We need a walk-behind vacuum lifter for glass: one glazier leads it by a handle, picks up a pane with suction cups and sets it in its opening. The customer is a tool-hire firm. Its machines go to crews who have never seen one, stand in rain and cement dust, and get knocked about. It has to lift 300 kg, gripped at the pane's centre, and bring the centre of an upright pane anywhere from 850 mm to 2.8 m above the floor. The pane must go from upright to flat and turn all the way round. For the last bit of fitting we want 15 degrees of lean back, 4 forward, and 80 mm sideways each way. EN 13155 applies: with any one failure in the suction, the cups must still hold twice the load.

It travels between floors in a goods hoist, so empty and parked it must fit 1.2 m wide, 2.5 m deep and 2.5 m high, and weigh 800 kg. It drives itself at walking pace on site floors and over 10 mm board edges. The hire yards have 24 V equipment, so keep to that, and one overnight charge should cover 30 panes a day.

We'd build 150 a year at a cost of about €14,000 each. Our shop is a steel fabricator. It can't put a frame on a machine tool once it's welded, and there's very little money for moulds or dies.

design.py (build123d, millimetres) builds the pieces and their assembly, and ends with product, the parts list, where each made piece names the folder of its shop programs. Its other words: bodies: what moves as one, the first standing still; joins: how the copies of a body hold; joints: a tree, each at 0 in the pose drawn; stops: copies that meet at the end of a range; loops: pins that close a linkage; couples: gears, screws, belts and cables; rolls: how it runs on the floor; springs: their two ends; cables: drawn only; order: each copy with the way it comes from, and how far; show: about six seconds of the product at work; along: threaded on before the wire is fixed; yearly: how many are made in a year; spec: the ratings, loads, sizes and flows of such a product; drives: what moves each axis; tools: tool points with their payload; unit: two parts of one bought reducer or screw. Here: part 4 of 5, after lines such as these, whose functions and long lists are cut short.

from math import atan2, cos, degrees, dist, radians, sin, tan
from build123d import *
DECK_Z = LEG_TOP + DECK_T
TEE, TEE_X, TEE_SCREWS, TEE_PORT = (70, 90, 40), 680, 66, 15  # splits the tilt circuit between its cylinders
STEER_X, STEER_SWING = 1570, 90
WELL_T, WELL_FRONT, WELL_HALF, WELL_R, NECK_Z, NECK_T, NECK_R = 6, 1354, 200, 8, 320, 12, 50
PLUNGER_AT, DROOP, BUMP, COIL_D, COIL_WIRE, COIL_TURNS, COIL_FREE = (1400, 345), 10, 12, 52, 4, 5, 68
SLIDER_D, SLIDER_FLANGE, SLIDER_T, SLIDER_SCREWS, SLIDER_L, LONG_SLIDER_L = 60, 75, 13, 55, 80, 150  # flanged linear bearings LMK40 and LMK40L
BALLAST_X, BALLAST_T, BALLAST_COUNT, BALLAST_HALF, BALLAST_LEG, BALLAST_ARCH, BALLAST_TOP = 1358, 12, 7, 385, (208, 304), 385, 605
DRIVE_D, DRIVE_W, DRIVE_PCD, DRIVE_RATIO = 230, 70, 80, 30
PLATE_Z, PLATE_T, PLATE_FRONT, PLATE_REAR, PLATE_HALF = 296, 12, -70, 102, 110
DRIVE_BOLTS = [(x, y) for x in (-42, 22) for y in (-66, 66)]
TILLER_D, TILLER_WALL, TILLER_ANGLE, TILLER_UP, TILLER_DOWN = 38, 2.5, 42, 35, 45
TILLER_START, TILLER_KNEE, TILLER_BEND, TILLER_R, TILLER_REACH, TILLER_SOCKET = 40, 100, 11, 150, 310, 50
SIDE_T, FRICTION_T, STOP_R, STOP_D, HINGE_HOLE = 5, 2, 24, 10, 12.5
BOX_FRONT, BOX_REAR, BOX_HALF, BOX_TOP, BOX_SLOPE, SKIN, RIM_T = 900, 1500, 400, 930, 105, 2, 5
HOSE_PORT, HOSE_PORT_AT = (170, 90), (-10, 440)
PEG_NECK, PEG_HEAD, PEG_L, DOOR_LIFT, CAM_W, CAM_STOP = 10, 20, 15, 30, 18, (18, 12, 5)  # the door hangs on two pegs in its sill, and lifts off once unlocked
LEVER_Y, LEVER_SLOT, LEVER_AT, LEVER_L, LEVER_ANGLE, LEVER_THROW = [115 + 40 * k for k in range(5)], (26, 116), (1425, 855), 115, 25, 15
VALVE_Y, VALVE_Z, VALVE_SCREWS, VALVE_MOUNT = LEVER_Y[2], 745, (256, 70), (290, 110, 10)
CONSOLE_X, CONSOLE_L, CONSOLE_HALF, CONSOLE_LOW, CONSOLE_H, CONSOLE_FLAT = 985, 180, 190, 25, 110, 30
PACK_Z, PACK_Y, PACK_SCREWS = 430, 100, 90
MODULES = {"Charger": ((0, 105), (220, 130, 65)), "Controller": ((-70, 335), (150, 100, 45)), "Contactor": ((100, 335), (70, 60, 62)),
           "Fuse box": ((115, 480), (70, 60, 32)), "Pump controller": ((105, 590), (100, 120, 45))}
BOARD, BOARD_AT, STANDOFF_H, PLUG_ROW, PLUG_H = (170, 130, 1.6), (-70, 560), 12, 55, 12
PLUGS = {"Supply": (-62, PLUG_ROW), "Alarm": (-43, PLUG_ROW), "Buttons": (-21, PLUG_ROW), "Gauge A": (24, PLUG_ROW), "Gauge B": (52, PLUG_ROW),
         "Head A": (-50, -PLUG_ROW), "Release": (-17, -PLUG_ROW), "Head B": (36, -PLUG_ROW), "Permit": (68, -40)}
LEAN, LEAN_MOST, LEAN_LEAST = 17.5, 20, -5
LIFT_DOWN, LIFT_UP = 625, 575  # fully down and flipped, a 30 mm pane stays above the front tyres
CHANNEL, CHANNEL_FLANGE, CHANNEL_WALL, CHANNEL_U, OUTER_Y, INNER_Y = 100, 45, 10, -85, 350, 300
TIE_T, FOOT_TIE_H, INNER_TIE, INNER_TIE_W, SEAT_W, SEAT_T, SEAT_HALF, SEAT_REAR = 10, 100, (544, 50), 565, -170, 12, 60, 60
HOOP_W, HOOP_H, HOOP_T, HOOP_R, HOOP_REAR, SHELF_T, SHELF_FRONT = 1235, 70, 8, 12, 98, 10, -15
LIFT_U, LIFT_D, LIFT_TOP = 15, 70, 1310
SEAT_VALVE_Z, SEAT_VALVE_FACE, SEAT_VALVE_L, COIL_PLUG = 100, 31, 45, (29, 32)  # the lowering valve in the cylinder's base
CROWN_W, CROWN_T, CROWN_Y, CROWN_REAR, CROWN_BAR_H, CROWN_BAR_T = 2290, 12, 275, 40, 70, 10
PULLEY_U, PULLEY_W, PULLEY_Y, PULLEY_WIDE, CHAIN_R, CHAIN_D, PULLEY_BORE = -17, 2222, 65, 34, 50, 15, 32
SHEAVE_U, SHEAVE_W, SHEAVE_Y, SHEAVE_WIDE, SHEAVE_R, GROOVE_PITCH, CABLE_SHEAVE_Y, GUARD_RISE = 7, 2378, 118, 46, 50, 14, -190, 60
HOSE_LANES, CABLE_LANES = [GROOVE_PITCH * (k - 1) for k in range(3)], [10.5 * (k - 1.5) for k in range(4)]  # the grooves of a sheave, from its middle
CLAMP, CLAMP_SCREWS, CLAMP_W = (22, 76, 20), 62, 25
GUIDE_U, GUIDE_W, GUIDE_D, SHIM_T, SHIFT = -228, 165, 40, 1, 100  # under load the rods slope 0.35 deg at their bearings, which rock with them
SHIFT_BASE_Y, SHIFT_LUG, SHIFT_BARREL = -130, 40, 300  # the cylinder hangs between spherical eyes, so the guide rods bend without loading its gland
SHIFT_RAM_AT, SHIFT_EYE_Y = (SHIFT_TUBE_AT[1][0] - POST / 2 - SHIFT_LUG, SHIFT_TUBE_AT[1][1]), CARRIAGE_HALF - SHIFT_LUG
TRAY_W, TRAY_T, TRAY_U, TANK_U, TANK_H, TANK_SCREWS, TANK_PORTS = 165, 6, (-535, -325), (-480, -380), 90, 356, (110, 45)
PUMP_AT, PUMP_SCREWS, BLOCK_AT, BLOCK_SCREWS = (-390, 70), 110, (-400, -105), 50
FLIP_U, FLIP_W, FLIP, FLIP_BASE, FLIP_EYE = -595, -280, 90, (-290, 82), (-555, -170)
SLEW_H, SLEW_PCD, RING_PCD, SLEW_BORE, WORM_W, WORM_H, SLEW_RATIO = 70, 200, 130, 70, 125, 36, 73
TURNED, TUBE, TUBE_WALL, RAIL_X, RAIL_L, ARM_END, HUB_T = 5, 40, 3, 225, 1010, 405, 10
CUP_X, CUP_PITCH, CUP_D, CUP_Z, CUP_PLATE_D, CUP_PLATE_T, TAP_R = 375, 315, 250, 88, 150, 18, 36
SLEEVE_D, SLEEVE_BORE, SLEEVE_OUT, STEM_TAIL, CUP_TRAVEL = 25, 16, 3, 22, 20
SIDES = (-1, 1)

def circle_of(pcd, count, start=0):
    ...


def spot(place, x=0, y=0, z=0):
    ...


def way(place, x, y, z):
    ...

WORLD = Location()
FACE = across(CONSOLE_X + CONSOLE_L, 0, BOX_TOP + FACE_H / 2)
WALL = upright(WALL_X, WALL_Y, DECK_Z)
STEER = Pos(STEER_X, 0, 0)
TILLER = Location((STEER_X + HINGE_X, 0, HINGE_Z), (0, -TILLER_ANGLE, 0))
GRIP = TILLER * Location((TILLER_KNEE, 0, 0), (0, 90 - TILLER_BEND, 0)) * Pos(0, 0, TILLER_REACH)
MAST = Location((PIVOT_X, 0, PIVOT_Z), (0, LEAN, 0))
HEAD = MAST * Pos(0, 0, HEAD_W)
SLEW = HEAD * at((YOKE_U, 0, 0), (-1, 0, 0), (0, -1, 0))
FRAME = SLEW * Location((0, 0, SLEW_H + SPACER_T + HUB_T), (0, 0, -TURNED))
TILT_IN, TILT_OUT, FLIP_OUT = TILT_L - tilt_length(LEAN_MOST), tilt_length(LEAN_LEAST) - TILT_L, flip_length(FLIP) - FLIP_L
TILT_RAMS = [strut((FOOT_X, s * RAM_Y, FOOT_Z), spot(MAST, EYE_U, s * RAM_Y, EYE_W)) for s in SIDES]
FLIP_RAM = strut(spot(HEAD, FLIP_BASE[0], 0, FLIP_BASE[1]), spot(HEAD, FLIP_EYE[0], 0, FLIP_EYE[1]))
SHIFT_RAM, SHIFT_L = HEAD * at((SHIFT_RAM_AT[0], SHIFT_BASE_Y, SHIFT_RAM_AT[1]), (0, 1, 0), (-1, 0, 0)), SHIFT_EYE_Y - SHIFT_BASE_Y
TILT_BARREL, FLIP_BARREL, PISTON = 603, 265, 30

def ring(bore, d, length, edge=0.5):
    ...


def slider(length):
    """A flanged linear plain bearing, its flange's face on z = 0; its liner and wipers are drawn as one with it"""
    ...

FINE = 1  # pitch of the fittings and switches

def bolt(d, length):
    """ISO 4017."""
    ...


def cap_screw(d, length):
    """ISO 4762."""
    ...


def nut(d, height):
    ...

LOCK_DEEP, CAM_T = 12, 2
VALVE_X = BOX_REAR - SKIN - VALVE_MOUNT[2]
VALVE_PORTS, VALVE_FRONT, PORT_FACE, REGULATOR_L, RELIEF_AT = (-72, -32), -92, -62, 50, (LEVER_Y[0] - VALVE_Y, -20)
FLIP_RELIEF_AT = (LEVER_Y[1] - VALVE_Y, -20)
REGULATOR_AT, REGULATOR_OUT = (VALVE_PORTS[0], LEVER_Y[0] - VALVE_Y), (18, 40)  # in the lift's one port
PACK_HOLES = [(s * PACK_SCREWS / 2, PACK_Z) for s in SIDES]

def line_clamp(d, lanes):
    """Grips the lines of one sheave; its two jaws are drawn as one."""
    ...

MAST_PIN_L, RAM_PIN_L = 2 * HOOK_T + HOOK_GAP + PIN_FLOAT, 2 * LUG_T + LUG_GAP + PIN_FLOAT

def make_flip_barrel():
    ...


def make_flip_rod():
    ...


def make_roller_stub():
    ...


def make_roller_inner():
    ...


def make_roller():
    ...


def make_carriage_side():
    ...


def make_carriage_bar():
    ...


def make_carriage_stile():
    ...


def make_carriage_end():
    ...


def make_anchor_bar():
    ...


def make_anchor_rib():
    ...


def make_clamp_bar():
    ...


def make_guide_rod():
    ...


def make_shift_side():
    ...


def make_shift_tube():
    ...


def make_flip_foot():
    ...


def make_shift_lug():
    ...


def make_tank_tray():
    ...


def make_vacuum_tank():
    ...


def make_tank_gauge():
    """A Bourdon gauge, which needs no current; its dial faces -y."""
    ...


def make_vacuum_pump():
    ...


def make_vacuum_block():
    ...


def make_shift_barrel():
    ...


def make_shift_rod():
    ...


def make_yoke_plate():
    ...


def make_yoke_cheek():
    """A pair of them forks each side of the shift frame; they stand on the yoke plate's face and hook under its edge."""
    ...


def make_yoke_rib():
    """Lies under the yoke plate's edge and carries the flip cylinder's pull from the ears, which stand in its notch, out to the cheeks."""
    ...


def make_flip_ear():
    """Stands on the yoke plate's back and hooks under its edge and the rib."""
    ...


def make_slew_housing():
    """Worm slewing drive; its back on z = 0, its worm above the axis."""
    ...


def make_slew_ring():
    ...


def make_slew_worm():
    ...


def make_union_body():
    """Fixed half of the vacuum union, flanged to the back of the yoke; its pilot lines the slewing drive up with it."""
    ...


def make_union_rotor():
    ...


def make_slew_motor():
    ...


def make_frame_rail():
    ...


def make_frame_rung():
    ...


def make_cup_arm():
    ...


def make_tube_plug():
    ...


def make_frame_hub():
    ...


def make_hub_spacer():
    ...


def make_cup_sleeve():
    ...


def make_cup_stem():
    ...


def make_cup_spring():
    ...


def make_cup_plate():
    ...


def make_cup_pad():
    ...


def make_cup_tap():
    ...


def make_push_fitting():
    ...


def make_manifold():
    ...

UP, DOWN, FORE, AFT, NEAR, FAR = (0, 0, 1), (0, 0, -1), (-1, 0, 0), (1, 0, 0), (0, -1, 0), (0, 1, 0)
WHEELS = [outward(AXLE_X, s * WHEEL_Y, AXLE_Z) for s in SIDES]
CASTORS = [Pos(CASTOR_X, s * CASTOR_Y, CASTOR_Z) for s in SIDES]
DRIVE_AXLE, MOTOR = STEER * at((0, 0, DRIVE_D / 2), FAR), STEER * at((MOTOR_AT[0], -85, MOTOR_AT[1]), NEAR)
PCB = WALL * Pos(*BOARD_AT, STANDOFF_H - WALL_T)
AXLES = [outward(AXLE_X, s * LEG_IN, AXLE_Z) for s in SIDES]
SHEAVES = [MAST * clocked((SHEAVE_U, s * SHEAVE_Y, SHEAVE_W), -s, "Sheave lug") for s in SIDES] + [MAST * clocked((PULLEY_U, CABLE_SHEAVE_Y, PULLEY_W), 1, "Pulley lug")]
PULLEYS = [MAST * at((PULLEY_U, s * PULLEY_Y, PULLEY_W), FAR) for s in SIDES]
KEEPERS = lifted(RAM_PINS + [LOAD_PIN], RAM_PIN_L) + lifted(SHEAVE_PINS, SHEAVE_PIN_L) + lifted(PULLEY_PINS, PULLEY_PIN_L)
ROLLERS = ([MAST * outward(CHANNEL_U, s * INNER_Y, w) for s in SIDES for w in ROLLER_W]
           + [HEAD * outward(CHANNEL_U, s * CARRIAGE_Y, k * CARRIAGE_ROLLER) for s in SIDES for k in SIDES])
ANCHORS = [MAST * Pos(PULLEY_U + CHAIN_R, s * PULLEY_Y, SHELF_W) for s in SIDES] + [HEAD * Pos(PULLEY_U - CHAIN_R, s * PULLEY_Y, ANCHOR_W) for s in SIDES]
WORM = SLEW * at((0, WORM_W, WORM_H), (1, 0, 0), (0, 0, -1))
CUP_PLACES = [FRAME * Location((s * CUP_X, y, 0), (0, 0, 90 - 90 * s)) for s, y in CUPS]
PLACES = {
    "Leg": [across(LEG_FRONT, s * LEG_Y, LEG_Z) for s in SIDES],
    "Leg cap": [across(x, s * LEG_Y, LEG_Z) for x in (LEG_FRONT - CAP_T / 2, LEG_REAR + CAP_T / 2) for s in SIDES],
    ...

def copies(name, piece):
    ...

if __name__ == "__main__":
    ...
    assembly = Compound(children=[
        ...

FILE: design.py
        *copies("Roller stub", make_roller_stub()),  # Roller stub
        *copies("Roller inner", make_roller_inner()),  # Roller inner
        *copies("Roller", make_roller()),  # Roller
        *copies("Carriage side", make_carriage_side()),  # Carriage side
        *copies("Carriage bar", make_carriage_bar()),  # Carriage bar
        *copies("Carriage stile", make_carriage_stile()),  # Carriage stile
        *copies("Carriage end", make_carriage_end()),  # Carriage end
        *copies("Anchor bar", make_anchor_bar()),  # Anchor bar
        *copies("Anchor rib", make_anchor_rib()),  # Anchor rib
        *copies("Clamp bar", make_clamp_bar()),  # Clamp bar
        *copies("Hose clamp", line_clamp(10, HOSE_LANES)),  # Hose clamp
        *copies("Cable clamp", line_clamp(8, CABLE_LANES)),  # Cable clamp
        *copies("Clamp screw", cap_screw(6, 30)),  # Clamp screw
        *copies("Guide rod", make_guide_rod()),  # Guide rod
        *copies("Rod shim", ring(17, GUIDE_D, SHIM_T, 0)),  # Rod shim
        *copies("Guide bearing", slider(SLIDER_L)),  # Guide bearing
        *copies("Guide bearing screw", cap_screw(8, 25)),  # Guide bearing screw
        *copies("Shift side", make_shift_side()),  # Shift side
        *copies("Shift tube", make_shift_tube()),  # Shift tube
        *copies("Flip foot", make_flip_foot()),  # Flip foot
        *copies("Tank tray", make_tank_tray()),  # Tank tray
        *copies("Vacuum tank", make_vacuum_tank()),  # Vacuum tank
        *copies("Tank gauge", make_tank_gauge()),  # Tank gauge
        *copies("Tank screw", cap_screw(6, 12)),  # Tank screw
        *copies("Vacuum pump", make_vacuum_pump()),  # Vacuum pump
        *copies("Vacuum block", make_vacuum_block()),  # Vacuum block
        *copies("Pump screw", cap_screw(6, 20)),  # Pump screw
        *copies("Shift barrel", make_shift_barrel()),  # Shift barrel
        *copies("Shift rod", make_shift_rod()),  # Shift rod
        *copies("Shift lug", make_shift_lug()),  # Shift lug
        *copies("Flip barrel", make_flip_barrel()),  # Flip barrel
        *copies("Flip rod", make_flip_rod()),  # Flip rod
        *copies("Yoke plate", make_yoke_plate()),  # Yoke plate
        *copies("Yoke cheek", make_yoke_cheek()),  # Yoke cheek
        *copies("Yoke rib", make_yoke_rib()),  # Yoke rib
        *copies("Flip ear", make_flip_ear()),  # Flip ear
        *copies("Slew housing", make_slew_housing()),  # Slew housing
        *copies("Slew ring", make_slew_ring()),  # Slew ring
        *copies("Slew worm", make_slew_worm()),  # Slew worm
        *copies("Slew motor", make_slew_motor()),  # Slew motor
        *copies("Union body", make_union_body()),  # Union body
        *copies("Union rotor", make_union_rotor()),  # Union rotor
        *copies("Union screw", cap_screw(5, 16)),  # Union screw
        *copies("Slew bolt", bolt(10, 25)),  # Slew bolt
        *copies("Frame rail", make_frame_rail()),  # Frame rail
        *copies("Frame rung", make_frame_rung()),  # Frame rung
        *copies("Cup arm", make_cup_arm()),  # Cup arm
        *copies("Frame hub", make_frame_hub()),  # Frame hub
        *copies("Hub spacer", make_hub_spacer()),  # Hub spacer
        *copies("Hub bolt", bolt(10, 35)),  # Hub bolt
        *copies("Tube plug", make_tube_plug()),  # Tube plug
        *copies("Cup sleeve", make_cup_sleeve()),  # Cup sleeve
        *copies("Cup stem", make_cup_stem()),  # Cup stem
        *copies("Cup spring", make_cup_spring()),  # Cup spring
        *copies("Cup plate", make_cup_plate()),  # Cup plate
        *copies("Cup pad", make_cup_pad()),  # Cup pad
        *copies("Cup tap", make_cup_tap()),  # Cup tap
        *copies("Stem washer", ring(13, 24, 2.5, 0)),  # Stem washer
        *copies("Stem nut", nut(12, 14.4)),  # Stem nut
        *copies("Manifold", make_manifold()),  # Manifold
        *copies("Manifold screw", cap_screw(5, 35)),  # Manifold screw
        *copies("Push fitting", make_push_fitting()),  # Push fitting
    ])


# ---------------------------------------------------------------- the product
def named(text):
    """Copies from a list such as "Leg, Post 1, Hook 1 2": a name alone means all its copies."""
    found = []
    for words in (item.split() for item in text.split(",")):
        name = " ".join(w for w in words if not w.isdigit())
        found += [f"{name}-{k}" for k in [w for w in words if w.isdigit()] or range(1, len(PLACES[name]) + 1)]
    return found


def place_of(copy):
    name, _, k = copy.rpartition("-")
    return PLACES[name][int(k) - 1]


def joined(kind, first, second):
    """Joins each copy of the longer list to its share of the shorter one."""
    a, b = named(first), named(second)
    most = max(len(a), len(b))
    return [[a[k * len(a) // most], b[k * len(b) // most], kind] for k in range(most)]


def put(text, place, direction, travel=150):
    """One step: the copies come from that direction of place."""
    return [{"put": [text] if text[0] == "@" else named(text), "from": way(place, *direction), "travel": travel}]


def each(text, place, direction, travel=150):
    return [{"put": [copy], "from": way(place, *direction), "travel": travel} for copy in named(text)]


def axial(text, travel=40, sign=1):
    """Steps for copies that come along their own axes; those that come the same way share a step."""
    steps = {}
    for copy in named(text):
        steps.setdefault((copy.rpartition("-")[0], way(place_of(copy), 0, 0, sign)), []).append(copy)
    return [{"put": copies_, "from": direction, "travel": travel} for (_, direction), copies_ in steps.items()]


def sideways(text, travel=100, sign=1):
    """The first half of the copies from the near side, the rest from the far side."""
    both = named(text)
    return [{"put": half, "from": [0, s * sign, 0], "travel": travel} for s, half in zip(SIDES, (both[:len(both) // 2], both[len(both) // 2:]))]


def group(name, first, *steps):
    return [{"group": name, "steps": [{"put": [first] if first[0] == "@" else named(first)}, *[step for some in steps for step in some]]}]


def pinned(pin_copy, keeper, k, travel=60, beyond=20):
    """A pin, its lock screw, its keeper and the keeper's screw."""
    lock = [] if "Axle" in pin_copy else axial(f"Lock screw {k if keeper == 'Keeper' else len(KEEPERS) + k - len(AXLES)}", 15)
    return axial(pin_copy, travel, -1) + lock + axial(f"{keeper} {k}", beyond) + axial(f"{keeper} screw {k}", beyond)


def made(material, finish, *names, **more):
    return {name: {"folder": name.lower().replace(" ", "_"), "material": material, "finish": finish, **more} for name in names}


def standard(size, *names):
    return {name: {"bought": size} for name in names}


def unit(what, finish, grams, *threads, material="steel"):
    return {"bought": what, "finish": finish, "material": material, "grams": grams, **({"threads": list(threads)} if threads else {})}


PITCH = {5: 0.8, 6: 1, 8: 1.25, 10: 1.5, 12: 1.75, 16: 2, 20: 2.5, 22: 1.5}


def female(d, centres, z0, z1, pitch=None):
    return [{"male": False, "d": d, "pitch": pitch or PITCH[d], "from": [x, y, z0], "to": [x, y, z1]} for x, y in centres]


def male(d, z0, z1, pitch=None):
    return {"male": True, "d": d, "pitch": pitch or PITCH[d], "from": [0, 0, z0], "to": [0, 0, z1]}


def hinge(name, on, place, axis=UP, moves=None, **more):
    return {"name": name, "type": "hinge", "on": on, "moves": moves or name, "at": spot(place), "axis": way(place, *axis), **more}


def slide(name, on, moves, place, axis, low, high):
    return {"name": name, "type": "slide", "on": on, "moves": moves, "at": spot(place), "axis": way(place, *axis), "range": [low, high]}


def cable(d, finish, *stretches):
    """A hose, chain or lead. Each stretch is (body, place, corner, corner, ...); its corners are bent to 3.2 d, or to a fourth number."""
    points = []
    for body, place, *corners in stretches:
        ends = [Vector(c[:3]) for c in corners]
        ways = [(b - a).normalized() for a, b in zip(ends, ends[1:])]
        marks = [(ends[0], ways[0])]
        for corner, end, before, after in zip(corners[1:], ends[1:], ways, ways[1:]):
            back = (*corner, 3.2 * d)[3] * tan(radians(before.get_angle(after) / 2))
            marks += [(end - before * back, before), (end + after * back, after)]
        marks.append((ends[-1], ways[-1]))
        points += [[body, spot(place, *p), way(place, *t)] for k, (p, t) in enumerate(marks) if not k or (p - marks[k - 1][0]).length > 0.5]
    return {"d": d, "finish": finish, "through": points}


S235, S355, DC01, C45 = "mild steel S235", "structural steel S355", "steel DC01", "steel C45"
BLACK, RED, ZINC, RUBBER, PLASTIC = "#1c1f24 paint", "#b00c1c paint", "zinc steel", "black rubber", "black plastic"
ORIGIN, PAYLOAD = [(0, 0)], 300
DRIVE_UNIT = "traction gearbox 30:1 with brushless motor 24 V 650 W, Hall sensors and spring-applied brake of 8 N m"
TILLER_HEAD = "tiller head with butterfly throttle 24 V and belly button"
CASTOR = "swivel castor 100 mm, nylon wheel, 350 kg"
PACK_UNIT = "hydraulic power pack 24 V 2.2 kW, 16 MPa, 6 l/min, with relief valve, return filter and 9 l tank"
VALVE_UNIT = "five-spool open-centre hydraulic valve with spring-centred levers and a switch each way on every spool"
TILT_UNIT, LIFT_UNIT = "hydraulic cylinder 50/28 x 190 with spherical eyes and holding valve", "hydraulic cylinder 50/36 x 1200, single-acting, with hose-burst valve"
SHIFT_UNIT, FLIP_UNIT = "hydraulic cylinder 40/20 x 200 with spherical eyes", "hydraulic cylinder 63/28 x 160 with spherical eyes and holding valve"
SLEW_UNIT = "slewing drive, worm gearbox 73:1, with orbital hydraulic motor 20 cm3"
ROLLER_UNIT, UNION_UNIT = "combined mast roller bearing 30 x 79.2, its side roller adjustable", "rotary union for vacuum, two passages, 8 mm tube, with 70 mm pilot and drive pin"

PIECES = {
    **made(S235, BLACK, "Leg", "Leg cap", "Cross tube", "Fork", "Fork cover", "Rest socket", "Post", "Top bar", "Bulkhead", "Gusset", "Deck", "Drive well", "Well web", "Neck plate", "Neck beam", "Neck cap",
           "Rear plate", "Castor mount", "Castor rib", "Battery stop", "Ballast wall", "Ballast plate", "Drive plate", "Drive guard", "Tiller foot", "Tiller cheek", "Tiller web", "Tiller side", "Tiller sleeve", "Tiller tube",
           "Battery strap", "Partition", "Partition rib", "Clamp bar", "Switch tab", "Hose guard", "Tank tray", "Frame rail", "Frame rung", "Cup arm", "Frame hub", "Cup sleeve"),
    **made(S355, BLACK, "Hook", "Tilt foot", "Steering housing", "Steering post", "Outer upright", "Foot tie", "Ram seat", "Seat rib", "Pivot lug", "Tilt lug", "Tilt ear", "Tilt cap", "Hoop",
           "Hoop shelf", "Inner upright", "Inner tie", "Crown ear", "Crown plate", "Crown bar", "Pulley lug", "Sheave lug", "Roller stub", "Carriage side", "Carriage bar", "Carriage stile",
           "Carriage end", "Anchor bar", "Anchor rib", "Shift side", "Shift tube", "Shift lug", "Flip foot", "Yoke plate", "Yoke cheek", "Yoke rib", "Flip ear"),
    **made(DC01, RED, "Box shell", "Box front", "Box side", "Door", "Console side", "Console hood"),
    **made(S235, RED, "Box foot", "Valve mount", "Door rim", "Cam stop", "Console rim"),
    **made(DC01, "dark grey paint", "Console face"),
    **made(DC01, ZINC, "Lock cam"),
    **made("acetal (POM)", PLASTIC, "Friction disc"),
    **made(S235, ZINC, "Keeper", "Large keeper", "Wheel spacer", "Bearing spacer", "Lifting ring", "Hub spacer", "Door peg"),
    **made(C45, ZINC, "Axle", "Mast pin", "Ram pin", "Sheave pin", "Pulley pin", "Seal collar"),
    **made(C45, ZINC, "Flip pin", folder="mast_pin"),
    **made(C45, ZINC, "Cup stem", threads=[male(12, CUP_Z + 3, CUP_Z + CUP_PLATE_T - 0.5), male(12, -SLEEVE_OUT - 5, -SLEEVE_OUT - STEM_TAIL)]),
    **made(C45, "blackened steel", "Chain pulley"),
    **made("hardened shaft steel", "chrome", "Guide rod", "Plunger"),
    **made("spring steel", BLACK, "Castor spring"),
    **made("cast iron", BLACK, "Wheel hub"),
    **made("PA6", PLASTIC, "Hose sheave", "Cable sheave"),
    **made("aluminium 6061-T6", "aluminium", "Manifold"),
    **made("aluminium 6061-T6", "#55595a paint", "Cup plate", threads=female(12, ORIGIN, 0, CUP_PLATE_T) + female(10, [(-TAP_R, 0)], 0, CUP_PLATE_T, FINE)),
    **made("rubber NBR", RUBBER, "Cup pad"),
    **made("stainless steel 304", "stainless steel", "Cup spring"),
    **made("FR4", "green plastic", "Vacuum board"),
    # Screws in tapped holes, the cup stems and the pipe fittings go in with thread locker, which also seals.
    **standard("ISO4017 M8x20", "Box screw"), **standard("ISO4017 M8x16", "Keeper screw", "Deck screw"), **standard("ISO4017 M10x16", "Large keeper screw"),
    **standard("ISO4017 M10x20", "Pack bolt"), **standard("ISO4017 M10x25", "Drive bolt", "Slew bolt"), **standard("ISO4017 M10x35", "Hub bolt"), **standard("ISO4017 M12x30", "Ram bolt"),
    **standard("ISO4017 M12x120", "Ballast bolt"), **standard("ISO4017 M16x35", "Rod bolt"), **standard("ISO4017 M16x30", "Plunger bolt"),
    **standard("ISO4762 M5x8", "Lock screw"), **standard("ISO4762 M5x10", "Module screw"), **standard("ISO4762 M5x35", "Manifold screw"), **standard("ISO4762 M5x16", "Union screw"), **standard("ISO4762 M6x12", "Strap screw", "Tank screw"),
    **standard("ISO4762 M6x20", "Pump screw"), **standard("ISO4762 M6x50", "Head screw", "Tee screw"), **standard("ISO4762 M8x16", "Castor screw", "Lifting ring screw"),
    **standard("ISO4762 M6x30", "Clamp screw"), **standard("ISO4762 M8x20", "Bracket screw", "Valve screw"), **standard("ISO4762 M10x25", "Wheel screw"),
    **standard("ISO4762 M8x25", "Plunger bearing screw", "Guide bearing screw"),
    **standard("ISO7380 M3x8", "Board screw"), **standard("ISO7380 M4x8", "Face screw"), **standard("ISO7380 M4x12", "Handle screw", "Display screw", "Front screw", "Vent screw"),
    **standard("ISO7380 M5x8", "Cam screw", "Door screw", "Cover screw"), **standard("ISO10511 M4", "Handle nut", "Display nut", "Front nut", "Vent nut"),
    **standard("ISO7380 M6x16", "Guard screw"), **standard("ISO7040 M12", "Ballast nut", "Hinge nut", "Stem nut"), **standard("ISO4032 M16", "Anchor nut"),
    **standard("ISO4035 M20", "Steering nut"), **standard("ISO7380 M5x6", "Side screw"), **standard("ISO7089 M12", "Stem washer"),
    **standard("ISO7089 M8", "Deck washer"), **standard("STANDOFF M3x12", "Standoff"),
    "Hinge bolt": unit("hexagon bolt ISO 4014 M12 x 90, 8.8", ZINC, 92, male(12, -60, -90)),
    "Tiller stop pin": unit("hardened dowel pin ISO 8734 10 x 70", "steel", 43),
    "Disc spring": unit("disc springs DIN 2093 A 25, two nested", "blackened steel", 9),  # set to 3.5 kN by the nut; drawn flat
    "Neck grommet": unit("rubber grommet 44 x 12", RUBBER, 12, material="rubber EPDM"),
    "Hose clamp": unit("clamp for three 10 mm hoses", PLASTIC, 25, material="PP"), "Cable clamp": unit("clamp for four 8 mm cables", PLASTIC, 27, material="PP"),
    "Union body": unit(UNION_UNIT, "aluminium", 490, material="aluminium"), "Union rotor": unit(UNION_UNIT, "steel", 700),
    "Tyre": unit("polyurethane tread 240 x 60 on 200", "#9a5a48 plastic", 1000, material="TPU"),
    "Wheel bearing inner": unit("ball bearing 6206-2RS", "steel", 80), "Wheel bearing outer": unit("ball bearing 6206-2RS", "steel", 120),
    "Steering bearing inner": unit("taper roller bearing 32008", "steel", 170), "Steering bearing outer": unit("taper roller bearing 32008", "steel", 110),
    "Steering seal": unit("shaft seal DIN 3760 AS 50 x 68 x 7, with dust lip", RUBBER, 22, material="rubber NBR"),
    "Castor plate": unit(CASTOR, ZINC, 240), "Castor fork": unit(CASTOR, ZINC, 380), "Castor wheel": unit(CASTOR, "#d8d2c0 plastic", 220, material="PA6"),
    "Plunger bearing": unit("long flanged linear plain bearing 40 x 60 x 150, PTFE liner, with wipers", "aluminium", 750, material="aluminium"),
    "Plunger washer": unit("large washer ISO 7093 17 x 50 x 3", ZINC, 41),
    "Drive case": unit(DRIVE_UNIT, BLACK, 6500, *female(10, DRIVE_BOLTS, PLATE_Z, PLATE_Z - 16)),
    "Drive hub": unit(DRIVE_UNIT, "steel", 3500, *female(10, circle_of(DRIVE_PCD, 5), -20, -40)),
    "Drive motor": unit(DRIVE_UNIT, BLACK, 2300), "Drive rotor": unit(DRIVE_UNIT, "steel", 1000), "Brake cover": unit(DRIVE_UNIT, "#33363b paint", 1500),
    "Drive wheel": unit("rubber drive wheel 230 x 70 on an iron rim", RUBBER, 5500),
    "Tiller switch": unit("inductive proximity switch M12 x 1, 24 V, 4 mm range, 25 long", "nickel", 15, male(12, 0, 0.3 - SIDE_T, FINE)),
    "Height switch": unit("inductive proximity switch M12 x 1, 24 V, 4 mm range, 40 long", "nickel", 25, male(12, 0, -20, FINE)),
    "Tiller head": unit(TILLER_HEAD, PLASTIC, 1500, {"male": False, "d": 6, "pitch": 1, "from": [0, 19.2, TILLER_SOCKET / 2], "to": [0, 27.5, TILLER_SOCKET / 2]}, material="PA6-GF30"),
    "Throttle": unit(TILLER_HEAD, "#e0902a plastic", 60, material="PA6"), "Belly button": unit(TILLER_HEAD, "#501418 plastic", 40, material="PA6"),
    "Hose grommet": unit("rubber port seal 170 x 90, cut from sheet and slit to each of its 15 holes", RUBBER, 160, material="rubber EPDM"),
    "Door handle": unit("recessed chest handle 136 x 76", "stainless steel", 150),
    "Door lock": unit("cam lock M22", "chrome", 50, male(22, 0, -LOCK_DEEP), *female(5, ORIGIN, -LOCK_DEEP, -3)),
    "Stop button": unit("emergency stop button 22 mm, latching, 24 V 10 A, two normally closed contacts", "red plastic", 70, male(22, 0, -20), material="PA6"),
    "Vacuum gauge": unit("vacuum gauge 52 mm, 24 V, 0 to 10 V input", "chrome", 90, male(22, 0, -20)),
    "Attach button": unit("push button switch 22 mm, 24 V 5 A", PLASTIC, 45, male(22, 0, -20), material="PA6"),
    "Release button": unit("shrouded push button switch 22 mm, 24 V 5 A", PLASTIC, 50, male(22, 0, -20), material="PA6"),
    "Isolator": unit("battery isolator switch 24 V 250 A, flange-mounted", "red plastic", 220, material="PA6"),
    "Charging inlet": unit("panel inlet IEC 60320 C18 with sprung cover", PLASTIC, 35, material="PA6"),
    "Vent filter": unit("hooded vent filter 266 x 146 with washable mat", PLASTIC, 350, material="ABS"),
    "Ramp plate": unit("engraved self-adhesive plate 100 x 70 x 1", "aluminium", 19, material="aluminium"),
    "Alarm": unit("flashing buzzer 22 mm, 9 V 0.2 W", "#d8d8d0 plastic", 30, male(22, 0, -20), material="PC"),
    "Key switch": unit("key switch 22 mm, two poles, 24 V 10 A", "dark grey paint", 80, male(22, 0, -20)),
    "Cable gland": unit("cable gland M22 x 1.5 for 7 mm cable", "nickel", 25, male(22, 0, -12)),
    "Panel nut": unit("panel nut M22 x 1.5", ZINC, 8, *female(22, ORIGIN, 0, 5)),
    "Display": unit("panel display 24 V 1 W", "#b5d5e0 plastic", 110, material="PC"),
    "Battery display": unit("battery charge display 24 V 1 W", PLASTIC, 110, material="PC"),
    "Control valve": unit(VALVE_UNIT, "dark grey paint", 9000, *female(14, [REGULATOR_AT], PORT_FACE, PORT_FACE + 14, 1.5),
                          *[{"male": False, "d": 20, "pitch": 1.5, "from": [VALVE_FRONT, *relief], "to": [VALVE_FRONT + 28, *relief]} for relief in (RELIEF_AT, FLIP_RELIEF_AT)]),
    "Valve lever": unit(VALVE_UNIT, PLASTIC, 90),
    "Flow regulator": unit("pressure-compensated flow regulator M14 x 1.5 with free return and swivel elbow, set to 6 l/min", ZINC, 95, male(14, 0, -11, 1.5)),
    "Lift relief": unit("relief valve cartridge M20 x 1.5, set to open at 7.5 MPa and sealed", ZINC, 140, male(20, 0, -25, 1.5)),
    "Flip relief": unit("relief valve cartridge M20 x 1.5, set to open at 6 MPa and sealed", ZINC, 140, male(20, 0, -25, 1.5)),
    "Battery": unit("sealed lead-acid battery 12 V 75 Ah", "dark grey plastic", 23500, material="ABS"),
    "Pump block": unit(PACK_UNIT, "aluminium", 4500, *[{"male": False, "d": 10, "pitch": 1.5, "from": [x, -PACK_Y, 0], "to": [x, 20 - PACK_Y, 0]} for x, _ in PACK_HOLES], material="aluminium"),
    "Pump motor": unit(PACK_UNIT, "#24407a paint", 8500), "Oil tank": unit(PACK_UNIT, "white plastic", 8000, material="HDPE"),
    "Charger": unit("battery charger 24 V 15 A, double-insulated, with mains fuse and drive-inhibit contact", "aluminium", 2200, material="aluminium"), "Controller": unit("brushless traction controller 24 V 90 A", "aluminium", 800, material="aluminium"),
    "Pump controller": unit("DC pump motor controller 24 V 200 A, with a set speed for each lever, a 4 to 20 mA limit input, two lift-enable inputs and a 2 A valve output", "aluminium", 900, material="aluminium"),

    "Contactor": unit("main contactor 24 V 200 A", PLASTIC, 450, material="bakelite"), "Fuse box": unit("fuse holder with fuses 180 A, 20 A, 15 A and 3 A", PLASTIC, 160, material="PA6"),
    "Tee block": unit("hydraulic tee block, two circuits, G1/4", ZINC, 1700),
    "Tilt barrel": unit(TILT_UNIT, BLACK, 5500), "Tilt rod": unit(TILT_UNIT, "chrome", 3600),
    "Lift barrel": unit(LIFT_UNIT, "#8c1418 paint", 17000, *female(12, ORIGIN, 0, 25),
                        {"male": False, "d": 20, "pitch": 1.5, "from": [0, -SEAT_VALVE_FACE, SEAT_VALVE_Z], "to": [0, 18 - SEAT_VALVE_FACE, SEAT_VALVE_Z]}),
    "Lowering valve": unit("solenoid seat valve cartridge M20 x 1.5, normally closed, 24 V 20 W, with manual override", ZINC, 380, male(20, 0, -14, 1.5)),
    "Lift rod": unit(LIFT_UNIT, "chrome", 12500, *female(16, ORIGIN, CROWN_W - SEAT_W, CROWN_W - SEAT_W - 30)),
    "Shift barrel": unit(SHIFT_UNIT, BLACK, 2300), "Shift rod": unit(SHIFT_UNIT, "chrome", 1450),
    "Flip barrel": unit(FLIP_UNIT, BLACK, 3400), "Flip rod": unit(FLIP_UNIT, "chrome", 2200),
    "Load pin": unit("load measuring pin 25 x 51, 30 kN, 24 V, 4 to 20 mA", "stainless steel", 240, *female(8, ORIGIN, RAM_PIN_L, RAM_PIN_L - 20)),
    "Grease nipple": unit("grease nipple DIN 71412 A, M10 x 1", ZINC, 7, male(10, 0, -6, FINE)),
    "Chain anchor": unit("leaf chain anchor bolt M16 for BL534", "blackened steel", 170, male(16, 35, -30)),
    "Pivot bush": unit("self-lubricating flanged bush, graphite-plugged bronze, 35 x 41 x 14.5", "bronze", 55, material="bronze"),
    "Pulley bush": unit("self-lubricating bush, graphite-plugged bronze, 25 x 32 x 35", "bronze", 90, material="bronze"),
    "Guide bearing": unit("self-aligning flanged linear plain bearing 40 x 60 x 80, +-0.5 deg, PTFE liner, with wipers", "aluminium", 450, material="aluminium"),
    "Rod shim": unit("laminated shim washer 17 x 40 x 1", "stainless steel", 8),  # peeled to the carriage's width as welded
    "Roller inner": unit(ROLLER_UNIT, "steel", 190), "Roller": unit(ROLLER_UNIT, "steel", 750),
    "Vacuum tank": unit("vacuum reservoir 1.3 l", "#8c1418 paint", 1200, *female(10, ORIGIN, TANK_H, TANK_H - 10, FINE)),
    "Tank gauge": unit("mechanical vacuum gauge 50 mm, M10 x 1, red below -75 kPa", "chrome", 90, male(10, 0, -8, FINE)),
    "Vacuum pump": unit("diaphragm vacuum pump 24 V 60 W, 35 l/min, -90 kPa, with check valve", BLACK, 1300, *female(6, [(0, s * PUMP_SCREWS / 2) for s in SIDES], 0, 10)),
    "Vacuum block": unit("vacuum valve block with filter, water trap, two vacuum switches, 0 to 10 V sender and bistable attach and release valve 24 V 5 W", "dark grey paint", 800,
                         *female(6, [(0, s * BLOCK_SCREWS / 2) for s in SIDES], 0, 12), material="aluminium"),
    "Slew housing": unit(SLEW_UNIT, BLACK, 9000, *female(10, circle_of(SLEW_PCD, 6), 0, 16)),
    "Slew ring": unit(SLEW_UNIT, BLACK, 8000, *female(10, circle_of(RING_PCD, 6), SLEW_H, SLEW_H - 22)),
    "Slew worm": unit(SLEW_UNIT, "steel", 2000), "Slew motor": unit(SLEW_UNIT, BLACK, 2100),
    "Tube plug": unit("ribbed tube plug 40 x 40", PLASTIC, 8, material="LDPE"),
    "Cup tap": unit("mini ball valve M10 x 1 with sealing ring and push-in elbow for 8 mm tube", "nickel", 45, male(10, 0, 8, FINE), material="brass"),
    "Push fitting": unit("push-in fitting M10 x 1 with sealing ring for 8 mm tube", "nickel", 14, male(10, 0, -7, FINE), material="brass"),
}

BODIES = {
    "frame": named("Deck"),
    **{f"front wheel {k}": named(f"Wheel hub {k}, Tyre {k}, Wheel bearing outer {2 * k - 1} {2 * k}") for k in (1, 2)},
    **{f"castor mount {k}": named(f"Castor mount {k}, Castor rib {k}, Plunger {k}, Plunger washer {k}, Plunger bolt {2 * k - 1} {2 * k}, Castor plate {k}") + named("Castor screw")[4 * k - 4:4 * k]
       for k in (1, 2)},
    **{f"castor {k}": named(f"Castor fork {k}") for k in (1, 2)},
    **{f"castor wheel {k}": named(f"Castor wheel {k}") for k in (1, 2)},
    "drive": named("Drive plate, Steering post, Steering bearing inner, Seal collar, Steering nut, Drive guard, Guard screw, Tiller foot, Tiller cheek, Tiller web, Bracket screw, Drive case, "
                   "Drive motor, Brake cover, Drive bolt, Disc spring, Hinge bolt, Hinge nut"),
    "drive wheel": named("Drive hub, Drive wheel, Wheel screw"),
    "drive rotor": named("Drive rotor"),
    "tiller": named("Tiller side, Tiller sleeve, Tiller tube, Tiller stop pin, Friction disc, Tiller switch, Tiller head, Belly button, Throttle, Head screw, Side screw"),
    **{f"lever {k}": named(f"Valve lever {k}") for k in range(1, 6)},
    "mast": named("Outer upright, Grease nipple, Foot tie, Ram seat, Seat rib, Pivot lug, Pivot bush 1 2, Tilt lug, Tilt ear, Tilt cap, Switch tab, Height switch, Hoop, Hoop shelf, Ram pin 3 4, Keeper 3 4, "
                  "Keeper screw 3 4, Lock screw 3 4, Lift barrel, Lowering valve, Ram bolt, Chain anchor 1 2, Anchor nut 1 2 3 4, Hose clamp 1 3, Cable clamp 1, Clamp screw 1 2 5 6 9 10"),
    **{f"tilt barrel {k}": named(f"Tilt barrel {k}") for k in (1, 2)},
    **{f"tilt rod {k}": named(f"Tilt rod {k}") for k in (1, 2)},
    "inner mast": named("Inner upright, Inner tie, Crown ear, Crown plate, Crown bar, Lifting ring, Lifting ring screw, Pulley lug, Sheave lug, Hose guard, Sheave pin, Pulley pin, "
                        "Keeper 9 10 11 12, Keeper screw 9 10 11 12, Lock screw 9 10 11 12, Lift rod, Rod bolt 1, Roller stub 1 2 3 4, Roller inner 1 2 3 4"),
    **{f"roller {k}": named(f"Roller {k}") for k in range(1, 9)},
    **{f"sheave {k}": [copy] for k, copy in enumerate(named("Hose sheave, Cable sheave"), 1)},
    **{f"pulley {k}": named(f"Chain pulley {k}, Pulley bush {k}") for k in (1, 2)},
    "carriage": named("Carriage side, Carriage bar, Carriage stile, Carriage end, Anchor bar, Guide rod, Rod shim, Rod bolt 2 3 4 5, Roller stub 5 6 7 8, Chain anchor 3 4, Anchor nut 5 6 7 8, "
                      "Roller inner 5 6 7 8, Shift lug 3 4, Ram pin 7, Keeper 7, Keeper screw 7, Lock screw 7, Anchor rib, Clamp bar, Hose clamp 2 4, Cable clamp 2, Clamp screw 3 4 7 8 11 12"),
    "shift frame": named("Shift side, Shift tube, Guide bearing, Guide bearing screw, Flip foot, Tank tray, Vacuum tank, Tank gauge, Tank screw, Vacuum pump, Vacuum block, Pump screw, Shift lug 1 2, "
                         "Pivot bush 3 4, Ram pin 6, Load pin, Keeper 6 8, Keeper screw 6 8, Lock screw 6 8"),
    "shift barrel": named("Shift barrel"),
    "shift rod": named("Shift rod"),
    "flip barrel": named("Flip barrel"),
    "flip rod": named("Flip rod"),
    "yoke": named("Yoke plate, Yoke cheek, Yoke rib, Flip ear, Slew housing, Slew motor, Slew bolt, Union body, Union screw, Flip pin, Large keeper 5 6, Large keeper screw 5 6, Ram pin 5, Keeper 5, "
                  "Keeper screw 5, Lock screw 5 15 16"),
    "worm": named("Slew worm"),
    "cup frame": named("Slew ring, Union rotor, Frame rail, Frame rung, Cup arm, Frame hub, Hub spacer, Hub bolt, Tube plug, Cup sleeve, Cup spring, Manifold, Manifold screw, Push fitting"),
    **{f"cup {k}": named(f"Cup stem {k}, Cup plate {k}, Cup pad {k}, Cup tap {k}, Stem washer {k}, Stem nut {k}") for k in range(1, 9)},
}

# The frames are MIG-welded, the box TIG-welded.
WELDS = [
    ("Leg", "Cross tube 1"), ("Leg", "Cross tube 2"), ("Leg", "Cross tube 3"), ("Leg", "Leg cap 1 2"), ("Leg", "Leg cap 3 4"), ("Leg", "Fork"), ("Leg", "Fork cover"), ("Fork", "Fork cover"),
    ("Fork cover", "Rest socket"), ("Leg", "Post"), ("Post", "Top bar"), ("Post", "Bulkhead"), ("Top bar", "Bulkhead"), ("Post", "Gusset"),
    ("Gusset", "Cross tube 1"), ("Top bar", "Hook"), ("Deck", "Leg"), ("Deck", "Cross tube 2 3"), ("Deck", "Tilt foot"), ("Deck", "Drive well"), ("Deck", "Rear plate"),
    ("Cross tube 3", "Well web"), ("Drive well", "Well web"), ("Deck", "Well web"), ("Rear plate", "Well web"), ("Deck", "Ballast wall"), ("Drive well", "Ballast wall"),
    ("Drive well", "Rear plate"), ("Drive well", "Neck plate"), ("Neck plate", "Steering housing"), ("Neck plate", "Neck beam"), ("Neck beam", "Neck cap"),
    ("Neck cap", "Steering housing"), ("Partition", "Partition rib"), ("Castor mount", "Castor rib"), ("Deck", "Battery stop"),
    ("Drive plate", "Steering post"), ("Tiller foot", "Tiller cheek"), ("Tiller web", "Tiller cheek"), ("Tiller tube", "Tiller side"), ("Tiller sleeve", "Tiller side"),
    ("Box shell", "Box front"), ("Box shell", "Door rim"), ("Box front", "Door rim"), ("Door rim 1", "Cam stop"), ("Box front", "Box foot 1 2"),
    ("Box shell", "Box foot 3 4"), ("Box shell", "Valve mount"), ("Box shell", "Console side"), ("Console hood", "Console side"), ("Console rim", "Console side"),
    ("Outer upright", "Foot tie"), ("Foot tie", "Ram seat"), ("Foot tie", "Seat rib"), ("Ram seat", "Seat rib"), ("Outer upright", "Pivot lug"), ("Outer upright", "Tilt lug"),
    ("Outer upright", "Tilt ear"), ("Outer upright", "Tilt cap"), ("Tilt lug", "Tilt cap"), ("Outer upright 2", "Switch tab"), ("Outer upright", "Hoop"), ("Hoop", "Hoop shelf"),
    ("Inner upright", "Inner tie"), ("Inner upright", "Crown ear"), ("Crown ear", "Crown plate"), ("Crown ear", "Crown bar"), ("Crown plate", "Crown bar"), ("Crown plate", "Pulley lug"),
    ("Crown plate", "Sheave lug"), ("Sheave lug", "Hose guard"), ("Inner upright", "Roller stub 1 2 3 4"),
    ("Carriage side", "Carriage bar 1"), ("Carriage side", "Carriage bar 2"), ("Carriage stile", "Carriage bar 1"), ("Carriage stile", "Carriage bar 2"),
    ("Carriage end", "Carriage bar 1"), ("Carriage end", "Carriage bar 2"), ("Carriage side", "Anchor bar"), ("Anchor bar", "Anchor rib"), ("Carriage side", "Anchor rib"),
    ("Carriage side", "Clamp bar"), ("Carriage side", "Roller stub 5 6 7 8"),
    ("Shift side", "Shift tube 1"), ("Shift side", "Shift tube 2"), ("Shift tube 1", "Flip foot"), ("Shift side", "Tank tray"), ("Shift tube 2", "Shift lug 1 2"), ("Carriage end 2", "Shift lug 3 4"),
    ("Yoke plate", "Yoke cheek"), ("Yoke plate", "Flip ear"), ("Yoke plate", "Yoke rib"), ("Yoke rib", "Yoke cheek 1 3"), ("Yoke rib", "Flip ear"),
    ("Frame rail 1", "Frame rung"), ("Frame rail 2", "Frame rung"), ("Frame rail", "Cup arm"), ("Cup arm", "Cup sleeve"), ("Frame hub", "Frame rail"), ("Frame hub", "Frame rung 2 3"),
]
# The tube plugs grip by their ribs, and the standoffs clinch themselves; both are drawn to size
PRESSED = [("Roller stub", "Roller inner"), ("Wheel hub", "Wheel bearing outer"), ("Steering housing", "Steering bearing outer"), ("Steering housing", "Steering seal"),
           ("Tiller side", "Tiller stop pin"), ("Partition", "Standoff"),
           ("Pivot lug", "Pivot bush 1 2"), ("Shift side", "Pivot bush 3 4"), ("Chain pulley", "Pulley bush"), ("Cup arm", "Tube plug 1 2 3 4 5 6 7 8"),
           ("Frame rail", "Tube plug 9 10 11 12")]

JOINTS = [
    *[hinge(f"front wheel {k}", "frame", Pos(spot(w)), FAR) for k, w in enumerate(WHEELS, 1)],
    # The floor presses each castor up; it droops only over a hollow.
    *[{**slide(f"castor rise {k}", "frame", f"castor mount {k}", p, UP, -DROOP, BUMP), "holds_by": "load"} for k, p in enumerate(PLACES["Plunger bearing"], 1)],
    *[hinge(f"castor {k}", f"castor mount {k}", c) for k, c in enumerate(CASTORS, 1)],
    *[hinge(f"castor wheel {k}", f"castor {k}", w) for k, w in enumerate(PLACES["Castor wheel"], 1)],
    hinge("steering", "frame", STEER * Pos(0, 0, NECK_Z), moves="drive", range=[-STEER_SWING, STEER_SWING], holds_by="hand"),
    hinge("drive wheel", "drive", DRIVE_AXLE),
    hinge("drive rotor", "drive", MOTOR, DOWN),
    hinge("tiller", "drive", TILLER, FAR, range=[-TILLER_UP, TILLER_DOWN], holds_by=["Friction disc-1", "Tiller cheek-1"]),
    *[hinge(f"lever {k}", "frame", p, FAR, range=[-LEVER_THROW, LEVER_THROW], holds_by=["Control valve-1", f"Valve lever-{k}"]) for k, p in enumerate(PLACES["Valve lever"], 1)],
    hinge("tilt", "frame", MAST, FAR, "mast", range=[LEAN_LEAST - LEAN, LEAN_MOST - LEAN]),
    *[hinge(f"tilt barrel {k}", "frame", r, FAR) for k, r in enumerate(TILT_RAMS, 1)],
    *[slide(f"tilt stroke {k}", f"tilt barrel {k}", f"tilt rod {k}", r * Pos(0, 0, TILT_BARREL), UP, -TILT_IN, TILT_OUT) for k, r in enumerate(TILT_RAMS, 1)],
    slide("lift", "mast", "inner mast", MAST * Pos(LIFT_U, 0, LIFT_TOP), UP, -LIFT_DOWN, LIFT_UP),
    slide("carriage", "inner mast", "carriage", HEAD * Pos(CHANNEL_U, 0, 0), UP, -LIFT_DOWN, LIFT_UP),
    *[hinge(f"roller {k}", "inner mast" if k < 5 else "carriage", r * Pos(0, 0, 22)) for k, r in enumerate(ROLLERS, 1)],
    *[hinge(f"sheave {k}", "inner mast", s) for k, s in enumerate(SHEAVES, 1)],
    *[hinge(f"pulley {k}", "inner mast", p) for k, p in enumerate(PULLEYS, 1)],
    slide("side shift", "carriage", "shift frame", HEAD * Pos(GUIDE_U, 0, 0), FAR, -SHIFT, SHIFT),
    hinge("shift barrel", "shift frame", SHIFT_RAM, FAR),
    slide("shift stroke", "shift barrel", "shift rod", SHIFT_RAM * Pos(0, 0, SHIFT_BARREL), UP, -SHIFT, SHIFT),
    hinge("flip", "shift frame", HEAD * Pos(FLIP_U, 0, FLIP_W), NEAR, "yoke", range=[0, FLIP]),
    hinge("flip barrel", "shift frame", FLIP_RAM, FAR),
    slide("flip stroke", "flip barrel", "flip rod", FLIP_RAM * Pos(0, 0, FLIP_BARREL), UP, 0, FLIP_OUT),
    hinge("rotation", "yoke", SLEW * Pos(0, 0, WORM_H), moves="cup frame"),  # endless, as the vacuum passes through the union
    hinge("worm", "yoke", WORM),
    # A stem can also swivel in its sleeve as far as its tube lets it
    *[slide(f"cup {k}", "cup frame", f"cup {k}", c * Pos(0, 0, TUBE / 2), UP, -CUP_TRAVEL, 0) for k, c in enumerate(CUP_PLACES, 1)],
]

ORDER = [
    *group("chassis", "Cross tube 1",
           sideways("Leg"), put("Cross tube 2 3", WORLD, UP), put("Leg cap 1 2", WORLD, FORE), put("Leg cap 3 4", WORLD, AFT), sideways("Fork"), put("Fork cover", WORLD, UP),
           put("Rest socket", WORLD, UP), put("Post", WORLD, UP), put("Bulkhead", WORLD, UP, 300), put("Top bar", WORLD, UP), put("Gusset", WORLD, UP),
           each("Hook", WORLD, UP), put("Deck", WORLD, UP), put("Drive well", WORLD, AFT, 200), put("Well web", WORLD, DOWN), put("Rear plate", WORLD, AFT),
           group("neck", "Neck plate", put("Steering housing", WORLD, UP), put("Neck beam", WORLD, UP), put("Neck cap", WORLD, UP)), put("@neck", WORLD, UP),
           each("Tilt foot", WORLD, UP), put("Battery stop", WORLD, UP), put("Ballast wall", WORLD, UP, 200)),
    *group("steering fork", "Drive plate", put("Steering post", WORLD, UP)),
    *group("tiller bracket", "Tiller foot", each("Tiller cheek", WORLD, UP), put("Tiller web", WORLD, AFT)),
    *group("tiller", "Tiller tube", put("Tiller side 1", WORLD, NEAR), put("Tiller sleeve", WORLD, FAR), put("Tiller side 2", WORLD, FAR),
           [{"put": named("Tiller switch"), "path": [[0, -8, 0], list(way(TILLER, 0, 0, -80))]}],
           put("Tiller head, Throttle, Belly button", GRIP, UP), axial("Head screw", 60), axial("Side screw")),
    *group("drive", "@steering fork", put("Drive case, Drive hub, Drive motor, Drive rotor, Brake cover", WORLD, DOWN), axial("Drive bolt"),
           axial("Drive wheel", 130), axial("Wheel screw", 60)),
    *[step for k in (1, 2) for step in group(f"wheel {k}", f"Wheel hub {k}", axial(f"Tyre {k}", 80),
                                             put(f"Wheel bearing outer {2 * k - 1}, Wheel bearing inner {2 * k - 1}", WHEELS[k - 1], DOWN, 40), axial(f"Bearing spacer {k}", 60),
                                             put(f"Wheel bearing outer {2 * k}, Wheel bearing inner {2 * k}", WHEELS[k - 1], UP, 40),
                                             axial(f"Wheel spacer {2 * k - 1}", 30, -1), axial(f"Wheel spacer {2 * k}", 30))],
    *group("wired partition", "Partition", put("Partition rib", WORLD, FAR), axial("Standoff", 20, -1), put("Pump block, Pump motor, Oil tank", WORLD, FAR), axial("Pack bolt"),
           put(", ".join(MODULES), WORLD, NEAR), axial("Module screw"), axial("Vacuum board"), axial("Board screw")),
    *group("instruments", "Console face", axial("Stop button, Vacuum gauge, Attach button, Release button 1, Alarm, Battery display", 60), axial("Panel nut 1 2 3 4 5 6", 60),
           axial("Display screw 5 6"), axial("Display nut 5 6")),
    *group("door", "Door", axial("Door handle, Door lock"), axial("Handle screw"), axial("Handle nut"), axial("Panel nut 9"), axial("Door peg", 30, -1), axial("Door screw")),
    *group("valve", "Control valve, Valve lever", axial("Flow regulator"), axial("Lift relief, Flip relief")),
    *group("box", "Box shell", put("Valve mount", WORLD, FORE), put("Box front", WORLD, FORE), sideways("Door rim"), put("Cam stop", WORLD, FAR, 30),
           put("Box foot", WORLD, DOWN), put("Console side", WORLD, UP), put("Console rim", WORLD, UP), put("Console hood", WORLD, UP),
           [{"put": ["@valve"], "path": [list(way(PLACES["Valve lever"][0], 0, 0, -140)), [0, 0, -700]]},
            {"put": named("Valve screw"), "path": [[-120, 0, 0], [0, 0, -700]]}],
           axial("Key switch, Release button 2, Cable gland, Display, Isolator, Charging inlet, Ramp plate", 50), axial("Panel nut 7 8 10", 40), axial("Display screw 1 2 3 4"), axial("Display nut 1 2 3 4"),
           axial("Front screw"), axial("Front nut"), put("@instruments", WORLD, AFT, 60), axial("Face screw"),
           [{"put": ["@door"], "path": [[0, 0, DOOR_LIFT], [0, -80, 0]]}], put("Lock cam", WORLD, FAR, 30), axial("Cam screw")),
    *group("outer mast", "Outer upright 1", put("Foot tie", MAST, AFT), put("Outer upright 2", MAST, FORE), put("Ram seat", MAST, AFT), each("Seat rib", MAST, AFT),
           put("Pivot lug", MAST, AFT), put("Tilt ear", MAST, AFT), sideways("Tilt lug"), put("Tilt cap", MAST, UP), put("Switch tab", MAST, AFT), put("Hoop", MAST, AFT), put("Hoop shelf", MAST, UP),
           axial("Pivot bush 1 2", 40, -1), axial("Height switch, Grease nipple")),
    *group("carriage", "Carriage bar 1", put("Carriage stile", HEAD, UP), put("Carriage bar 2", HEAD, UP), put("Carriage side", HEAD, AFT), put("Anchor bar", HEAD, AFT),
           put("Anchor rib", HEAD, DOWN), put("Clamp bar", HEAD, AFT), sideways("Carriage end"), put("Shift lug 3 4", HEAD, FORE), axial("Roller stub 5 6 7 8", 30), *[put(f"Roller inner {k}, Roller {k}", ROLLERS[k - 1], UP, 40) for k in (5, 6, 7, 8)]),
    *group("inner mast", "Inner upright 1", put("Inner tie", MAST, AFT), put("Inner upright 2", MAST, FORE), put("Crown ear", MAST, AFT), put("Crown plate", MAST, AFT),
           each("Pulley lug", MAST, DOWN), put("Crown bar", MAST, AFT), each("Sheave lug", MAST, UP), put("Hose guard", MAST, UP),
           axial("Roller stub 1 2 3 4", 30), *[put(f"Roller inner {k}, Roller {k}", ROLLERS[k - 1], UP, 40) for k in (1, 2, 3, 4)],
           *[group(f"pulley {k}", f"Chain pulley {k}", axial(f"Pulley bush {k}")) + put(f"@pulley {k}", MAST, DOWN) for k in (1, 2)],
           pinned("Pulley pin", "Keeper", 12, 230), put("Cable sheave", MAST, DOWN), pinned("Sheave pin 3", "Keeper", 11, 90),
           put("Hose sheave", MAST, FORE), pinned("Sheave pin 1", "Keeper", 9, 80), pinned("Sheave pin 2", "Keeper", 10, 80), axial("Lifting ring"), axial("Lifting ring screw"),
           put("@carriage", MAST, DOWN, 1250)),
    *group("mast", "@outer mast", put("Lift barrel, Lift rod", MAST, UP, 1500), axial("Ram bolt"), axial("Lowering valve", 60), put("@inner mast", MAST, UP, 1800), axial("Rod bolt 1", 60),
           *[group(f"anchor {k}", f"Chain anchor {k}", axial(f"Anchor nut {2 * k - 1}", 60)) + [{"put": [f"@anchor {k}"], "path": [list(way(MAST, 0, 0, 90 if k < 3 else 38)), list(way(MAST, 200, 0, 0))]}]
             + axial(f"Anchor nut {2 * k}") for k in (1, 2, 3, 4)], axial("Hose clamp, Cable clamp"), axial("Clamp screw")),
    *group("yoke", "Yoke plate", each("Yoke cheek", HEAD, FORE), put("Yoke rib", HEAD, FORE), each("Flip ear", HEAD, AFT), put("Union body, Union rotor", HEAD, AFT), axial("Union screw"),
           put("Slew housing, Slew ring, Slew worm, Slew motor", HEAD, FORE), axial("Slew bolt")),
    *group("head", "Shift tube 1", each("Flip foot", HEAD, FORE), sideways("Shift side"), put("Shift tube 2", HEAD, AFT), put("Shift lug 1 2", HEAD, FORE), put("Tank tray", HEAD, UP),
           axial("Guide bearing", 90, -1), axial("Pivot bush 3 4", 30, -1),
           put("Shift barrel, Shift rod", HEAD, FAR, 400), pinned("Ram pin 6", "Keeper", 6), put("Flip barrel, Flip rod", FLIP_RAM, UP, 350), pinned("Load pin", "Keeper", 8, 260, 200),
           sideways("Vacuum pump", 40, -1), sideways("Vacuum block", 40, -1), axial("Pump screw"), put("Vacuum tank", HEAD, UP), axial("Tank screw"), axial("Tank gauge"),
           put("@yoke", HEAD, FORE), pinned("Flip pin 1", "Large keeper", 5, 50), pinned("Flip pin 2", "Large keeper", 6, 50),
           pinned("Ram pin 5", "Keeper", 5), put("Guide rod", HEAD, NEAR, 700), axial("Guide bearing screw")),
    *group("cup frame", "Frame rail 1", each("Frame rung", FRAME, FORE), put("Frame rail 2", FRAME, FORE), axial("Cup arm"), put("Frame hub", FRAME, DOWN), axial("Cup sleeve", 60),
           axial("Tube plug"), axial("Manifold"), axial("Manifold screw"), axial("Push fitting", 20), axial("Cup spring"),
           *[group(f"cup {k}", f"Cup plate {k}", axial(f"Cup pad {k}"), axial(f"Cup stem {k}", 30, -1), axial(f"Cup tap {k}", 30, -1)) + put(f"@cup {k}", FRAME, UP) for k in range(1, 9)],
           axial("Stem washer"), axial("Stem nut")),
    {"put": ["@chassis"]},
    *[step for k in (1, 2) for step in put(f"@wheel {k}", WORLD, FORE, 220)
      + pinned(f"Axle {k}", "Large keeper", k, 160)],
    *axial("Plunger bearing"), *axial("Plunger bearing screw", 160),
    *[step for k in (1, 2) for step in group(f"castor {k}", f"Castor mount {k}", put(f"Castor rib {k}", WORLD, UP), axial(f"Plunger {k}"), axial(f"Plunger bolt {2 * k - 1}"),
                                             axial(f"Castor spring {k}", 230)) + put(f"@castor {k}", WORLD, DOWN, 300)
      + axial(f"Plunger washer {k}") + axial(f"Plunger bolt {2 * k}") + put(f"Castor plate {k}, Castor fork {k}, Castor wheel {k}", WORLD, DOWN, 80)],
    *axial("Castor screw", 130), *axial("Neck grommet"),
    *put("Steering bearing outer 1, Steering bearing inner 1", WORLD, DOWN, 40), *put("Steering bearing outer 2, Steering bearing inner 2", WORLD, UP, 40),
    *axial("Steering seal"), *put("@drive", WORLD, DOWN, 400), *axial("Seal collar"), *each("Steering nut", WORLD, UP, 40),
    *put("@tiller bracket", WORLD, AFT), *axial("Bracket screw", 200), *put("Drive guard", WORLD, AFT, 200), *axial("Guard screw"),
    *put("@tiller", TILLER, AFT), *put("Friction disc", WORLD, UP, 100), *axial("Disc spring"), *axial("Hinge bolt", 100), *axial("Hinge nut"), *axial("Tiller stop pin", 80),
    *each("Ballast plate", WORLD, UP, 430), *axial("Ballast bolt", 130), *axial("Ballast nut"),
    *each("Battery", WORLD, UP), *put("Battery strap", WORLD, UP, 250), *axial("Strap screw"), *put("@wired partition", WORLD, UP), *axial("Deck washer"), *axial("Deck screw"),
    *put("@box", WORLD, UP, 800), *axial("Box screw", 190), *axial("Tee block", 100), *axial("Tee screw", 100),
    *put("@mast", MAST, FORE, 400), *pinned("Mast pin 1", "Large keeper", 3), *pinned("Mast pin 2", "Large keeper", 4),
    *[step for k, s in enumerate(SIDES, 1) for step in put(f"Tilt barrel {k}, Tilt rod {k}", WORLD, (0.3, 0, 0.95), 150)
      + [{"put": [f"{name}-{k}"], "path": [[0, -s * 80, 0], [0, 0, 700], [0, s * 400, 0]]} for name in ("Ram pin", "Lock screw")]
      + axial(f"Keeper {k}", 100) + axial(f"Keeper screw {k}", 100) + pinned(f"Ram pin {k + 2}", "Keeper", k + 2)],
    *put("@head", HEAD, FORE, 200), *put("Rod shim", HEAD, FORE), *axial("Rod bolt 2 3 4 5"), *pinned("Ram pin 7", "Keeper", 7), *axial("Hub spacer"), *put("@cup frame", FRAME, UP), *axial("Hub bolt"),
    *group("far cover", "Box side", axial("Vent filter"), axial("Vent screw"), axial("Vent nut")), *put("@far cover", WORLD, FAR), *axial("Cover screw"),
    *put("Hose grommet", WORLD, FORE, 30),  # last, round the lines
]

# ---------------------------------------------------------------- chains, hoses and leads
HOSE, LIFT_HOSE, LEAD, POWER, TUBING = 10, 12, 5, 10, 8  # the hoses are thermoplastic for 21 MPa: DN5, and DN6 for the lift
RED_LEAD, GREY_LEAD, WHITE_TUBE = "red rubber", "dark grey plastic", "white plastic"
PORT_TOP, PORT_PITCH, CONSOLE_DROP, BALLAST_DROP = HOSE_PORT_AT[1] + 30, 14, CONSOLE_X + 80, BALLAST_X - 55


def fixed(*corners):
    return ("frame", WORLD, *corners)


def over(u, w, r, y):
    """Up the back of a sheave on the inner mast, over it and down its front."""
    return ("inner mast", MAST, (u + r, y, w), (u + r, y, w + r, r), (u - r, y, w + r, r), (u - r, y, w))


def from_valve(spool, port, lane):
    """From a port of the valve forward over the ballast, down in front of it and on through the grommet; each spool has its own level."""
    x, y, z, face = VALVE_X + VALVE_PORTS[port], LEVER_Y[spool], PORT_TOP - spool * PORT_PITCH, VALVE_Z + PORT_FACE
    level, drop = face - REGULATOR_OUT[1] - 20 * port, BALLAST_DROP + 20 * port
    start = [(x, y, face), (x, y, level)] if spool else [(x - REGULATOR_OUT[0], y, level)]
    return [*start, (drop, y, level), (drop, y, z), (drop, lane, z), (BOX_FRONT - 50, lane, z)]


def to_head(corners, y, sheave=(SHEAVE_U, SHEAVE_W)):
    """From the grommet in an arch to the mast's foot, up its back and over a sheave to the carriage, where a loop hangs for the side shift."""
    (u, w), z = sheave, corners[-1][2]
    return [fixed(*corners, (690, y, z + 230, 90), (570, y, z + 70)), ("mast", MAST, (u + SHEAVE_R, y, 260), (u + SHEAVE_R, y, HOOP_W)), over(u, w, SHEAVE_R, y),
            ("carriage", HEAD, (u - SHEAVE_R, y, CLAMP_W + 30), (u - SHEAVE_R, y, -60), (u - SHEAVE_R - 35, y, -60))]


def on_head(*corners):
    return ("shift frame", HEAD, *corners)


def banjo(body, place, d, z, s):
    """Into the side of a cylinder's port."""
    return (body, place, (d / 2 + 8, s * 25, z), (d / 2 + 8, s * 10, z))


def front_of(name, x=0, z=0):
    """A terminal on the face of a unit on the partition."""
    (cx, cz), size = MODULES[name]
    return spot(WALL, cx + x, cz + z, size[2])


def plug(name, x=0):
    """The top of a plug on the board."""
    return spot(PCB, PLUGS[name][0] + x, PLUGS[name][1], BOARD[2] + PLUG_H)


def out_of(point, y):
    """The point, and the one straight in front of it at y."""
    return [point, (point[0], y, point[2])]


def behind(place, x, y, deep, clear=30):
    """Into the back of a panel fitting."""
    return [spot(place, x, y, -deep - clear), spot(place, x, y, -deep)]


def to_console(start, lane, centre, deep):
    """From the partition up through the lid to a fitting of the console."""
    end = spot(FACE, *centre, -deep)
    return fixed(*out_of(start, lane), (CONSOLE_DROP, lane, 850), (CONSOLE_DROP, end[1], 900), (CONSOLE_DROP, *end[1:]), end)


def loop(place, a, b, deep):
    """A link between the backs of two panel fittings."""
    return fixed(*behind(place, *a, deep, 20)[::-1], *behind(place, *b, deep, 20))


CHAINS = [cable(CHAIN_D, "blackened steel", ("mast", ANCHORS[k], (0, 0, 65), (0, 0, 100)), over(PULLEY_U, PULLEY_W, CHAIN_R, s * PULLEY_Y), ("carriage", ANCHORS[k + 2], (0, 0, 100), (0, 0, 65)))
          for k, s in enumerate(SIDES)]

# Oil: the spools work lift, flip, side shift, rotation and tilt, from the near side on. The pump turns only as fast as the lever that is pulled needs, so no oil is throttled
#   or blown off: lift 6, tilt 3, side shift 2, rotation 1.5 and flip 1.4 l/min. The lift comes down by its weight, through the lowering valve and a regulator of 6 l/min.
# The lift's own relief lies ahead of its load check: at full speed the payload needs 7 MPa there, and 7.5 stalls the lift at about 400 kg.
# The flip's own relief lies in its pulling port, ahead of the holding valve: the payload asks 12.3 kN at most, or 4.9 MPa, and 6 stalls the pull at 15 kN.
# The load pin limits the load's moment: from 13 kN, just over the 12.3 that a centred payload asks at most, the pump will not run to lift, to flip down or to tilt forward.
# Load chart: 300 kg gripped at its centre. Turned flat, a pane may reach 730 toward the mast; a deeper one stays upright, or is gripped off centre
#   and may then weigh 170 kg at 270 off, 120 kg at 470 and 75 kg at 770, which the slewing drive also turns within its rating.
TEE_Z, SHIFT_PORT_U = DECK_Z + TEE[2] / 2, SHIFT_RAM_AT[0] - 33
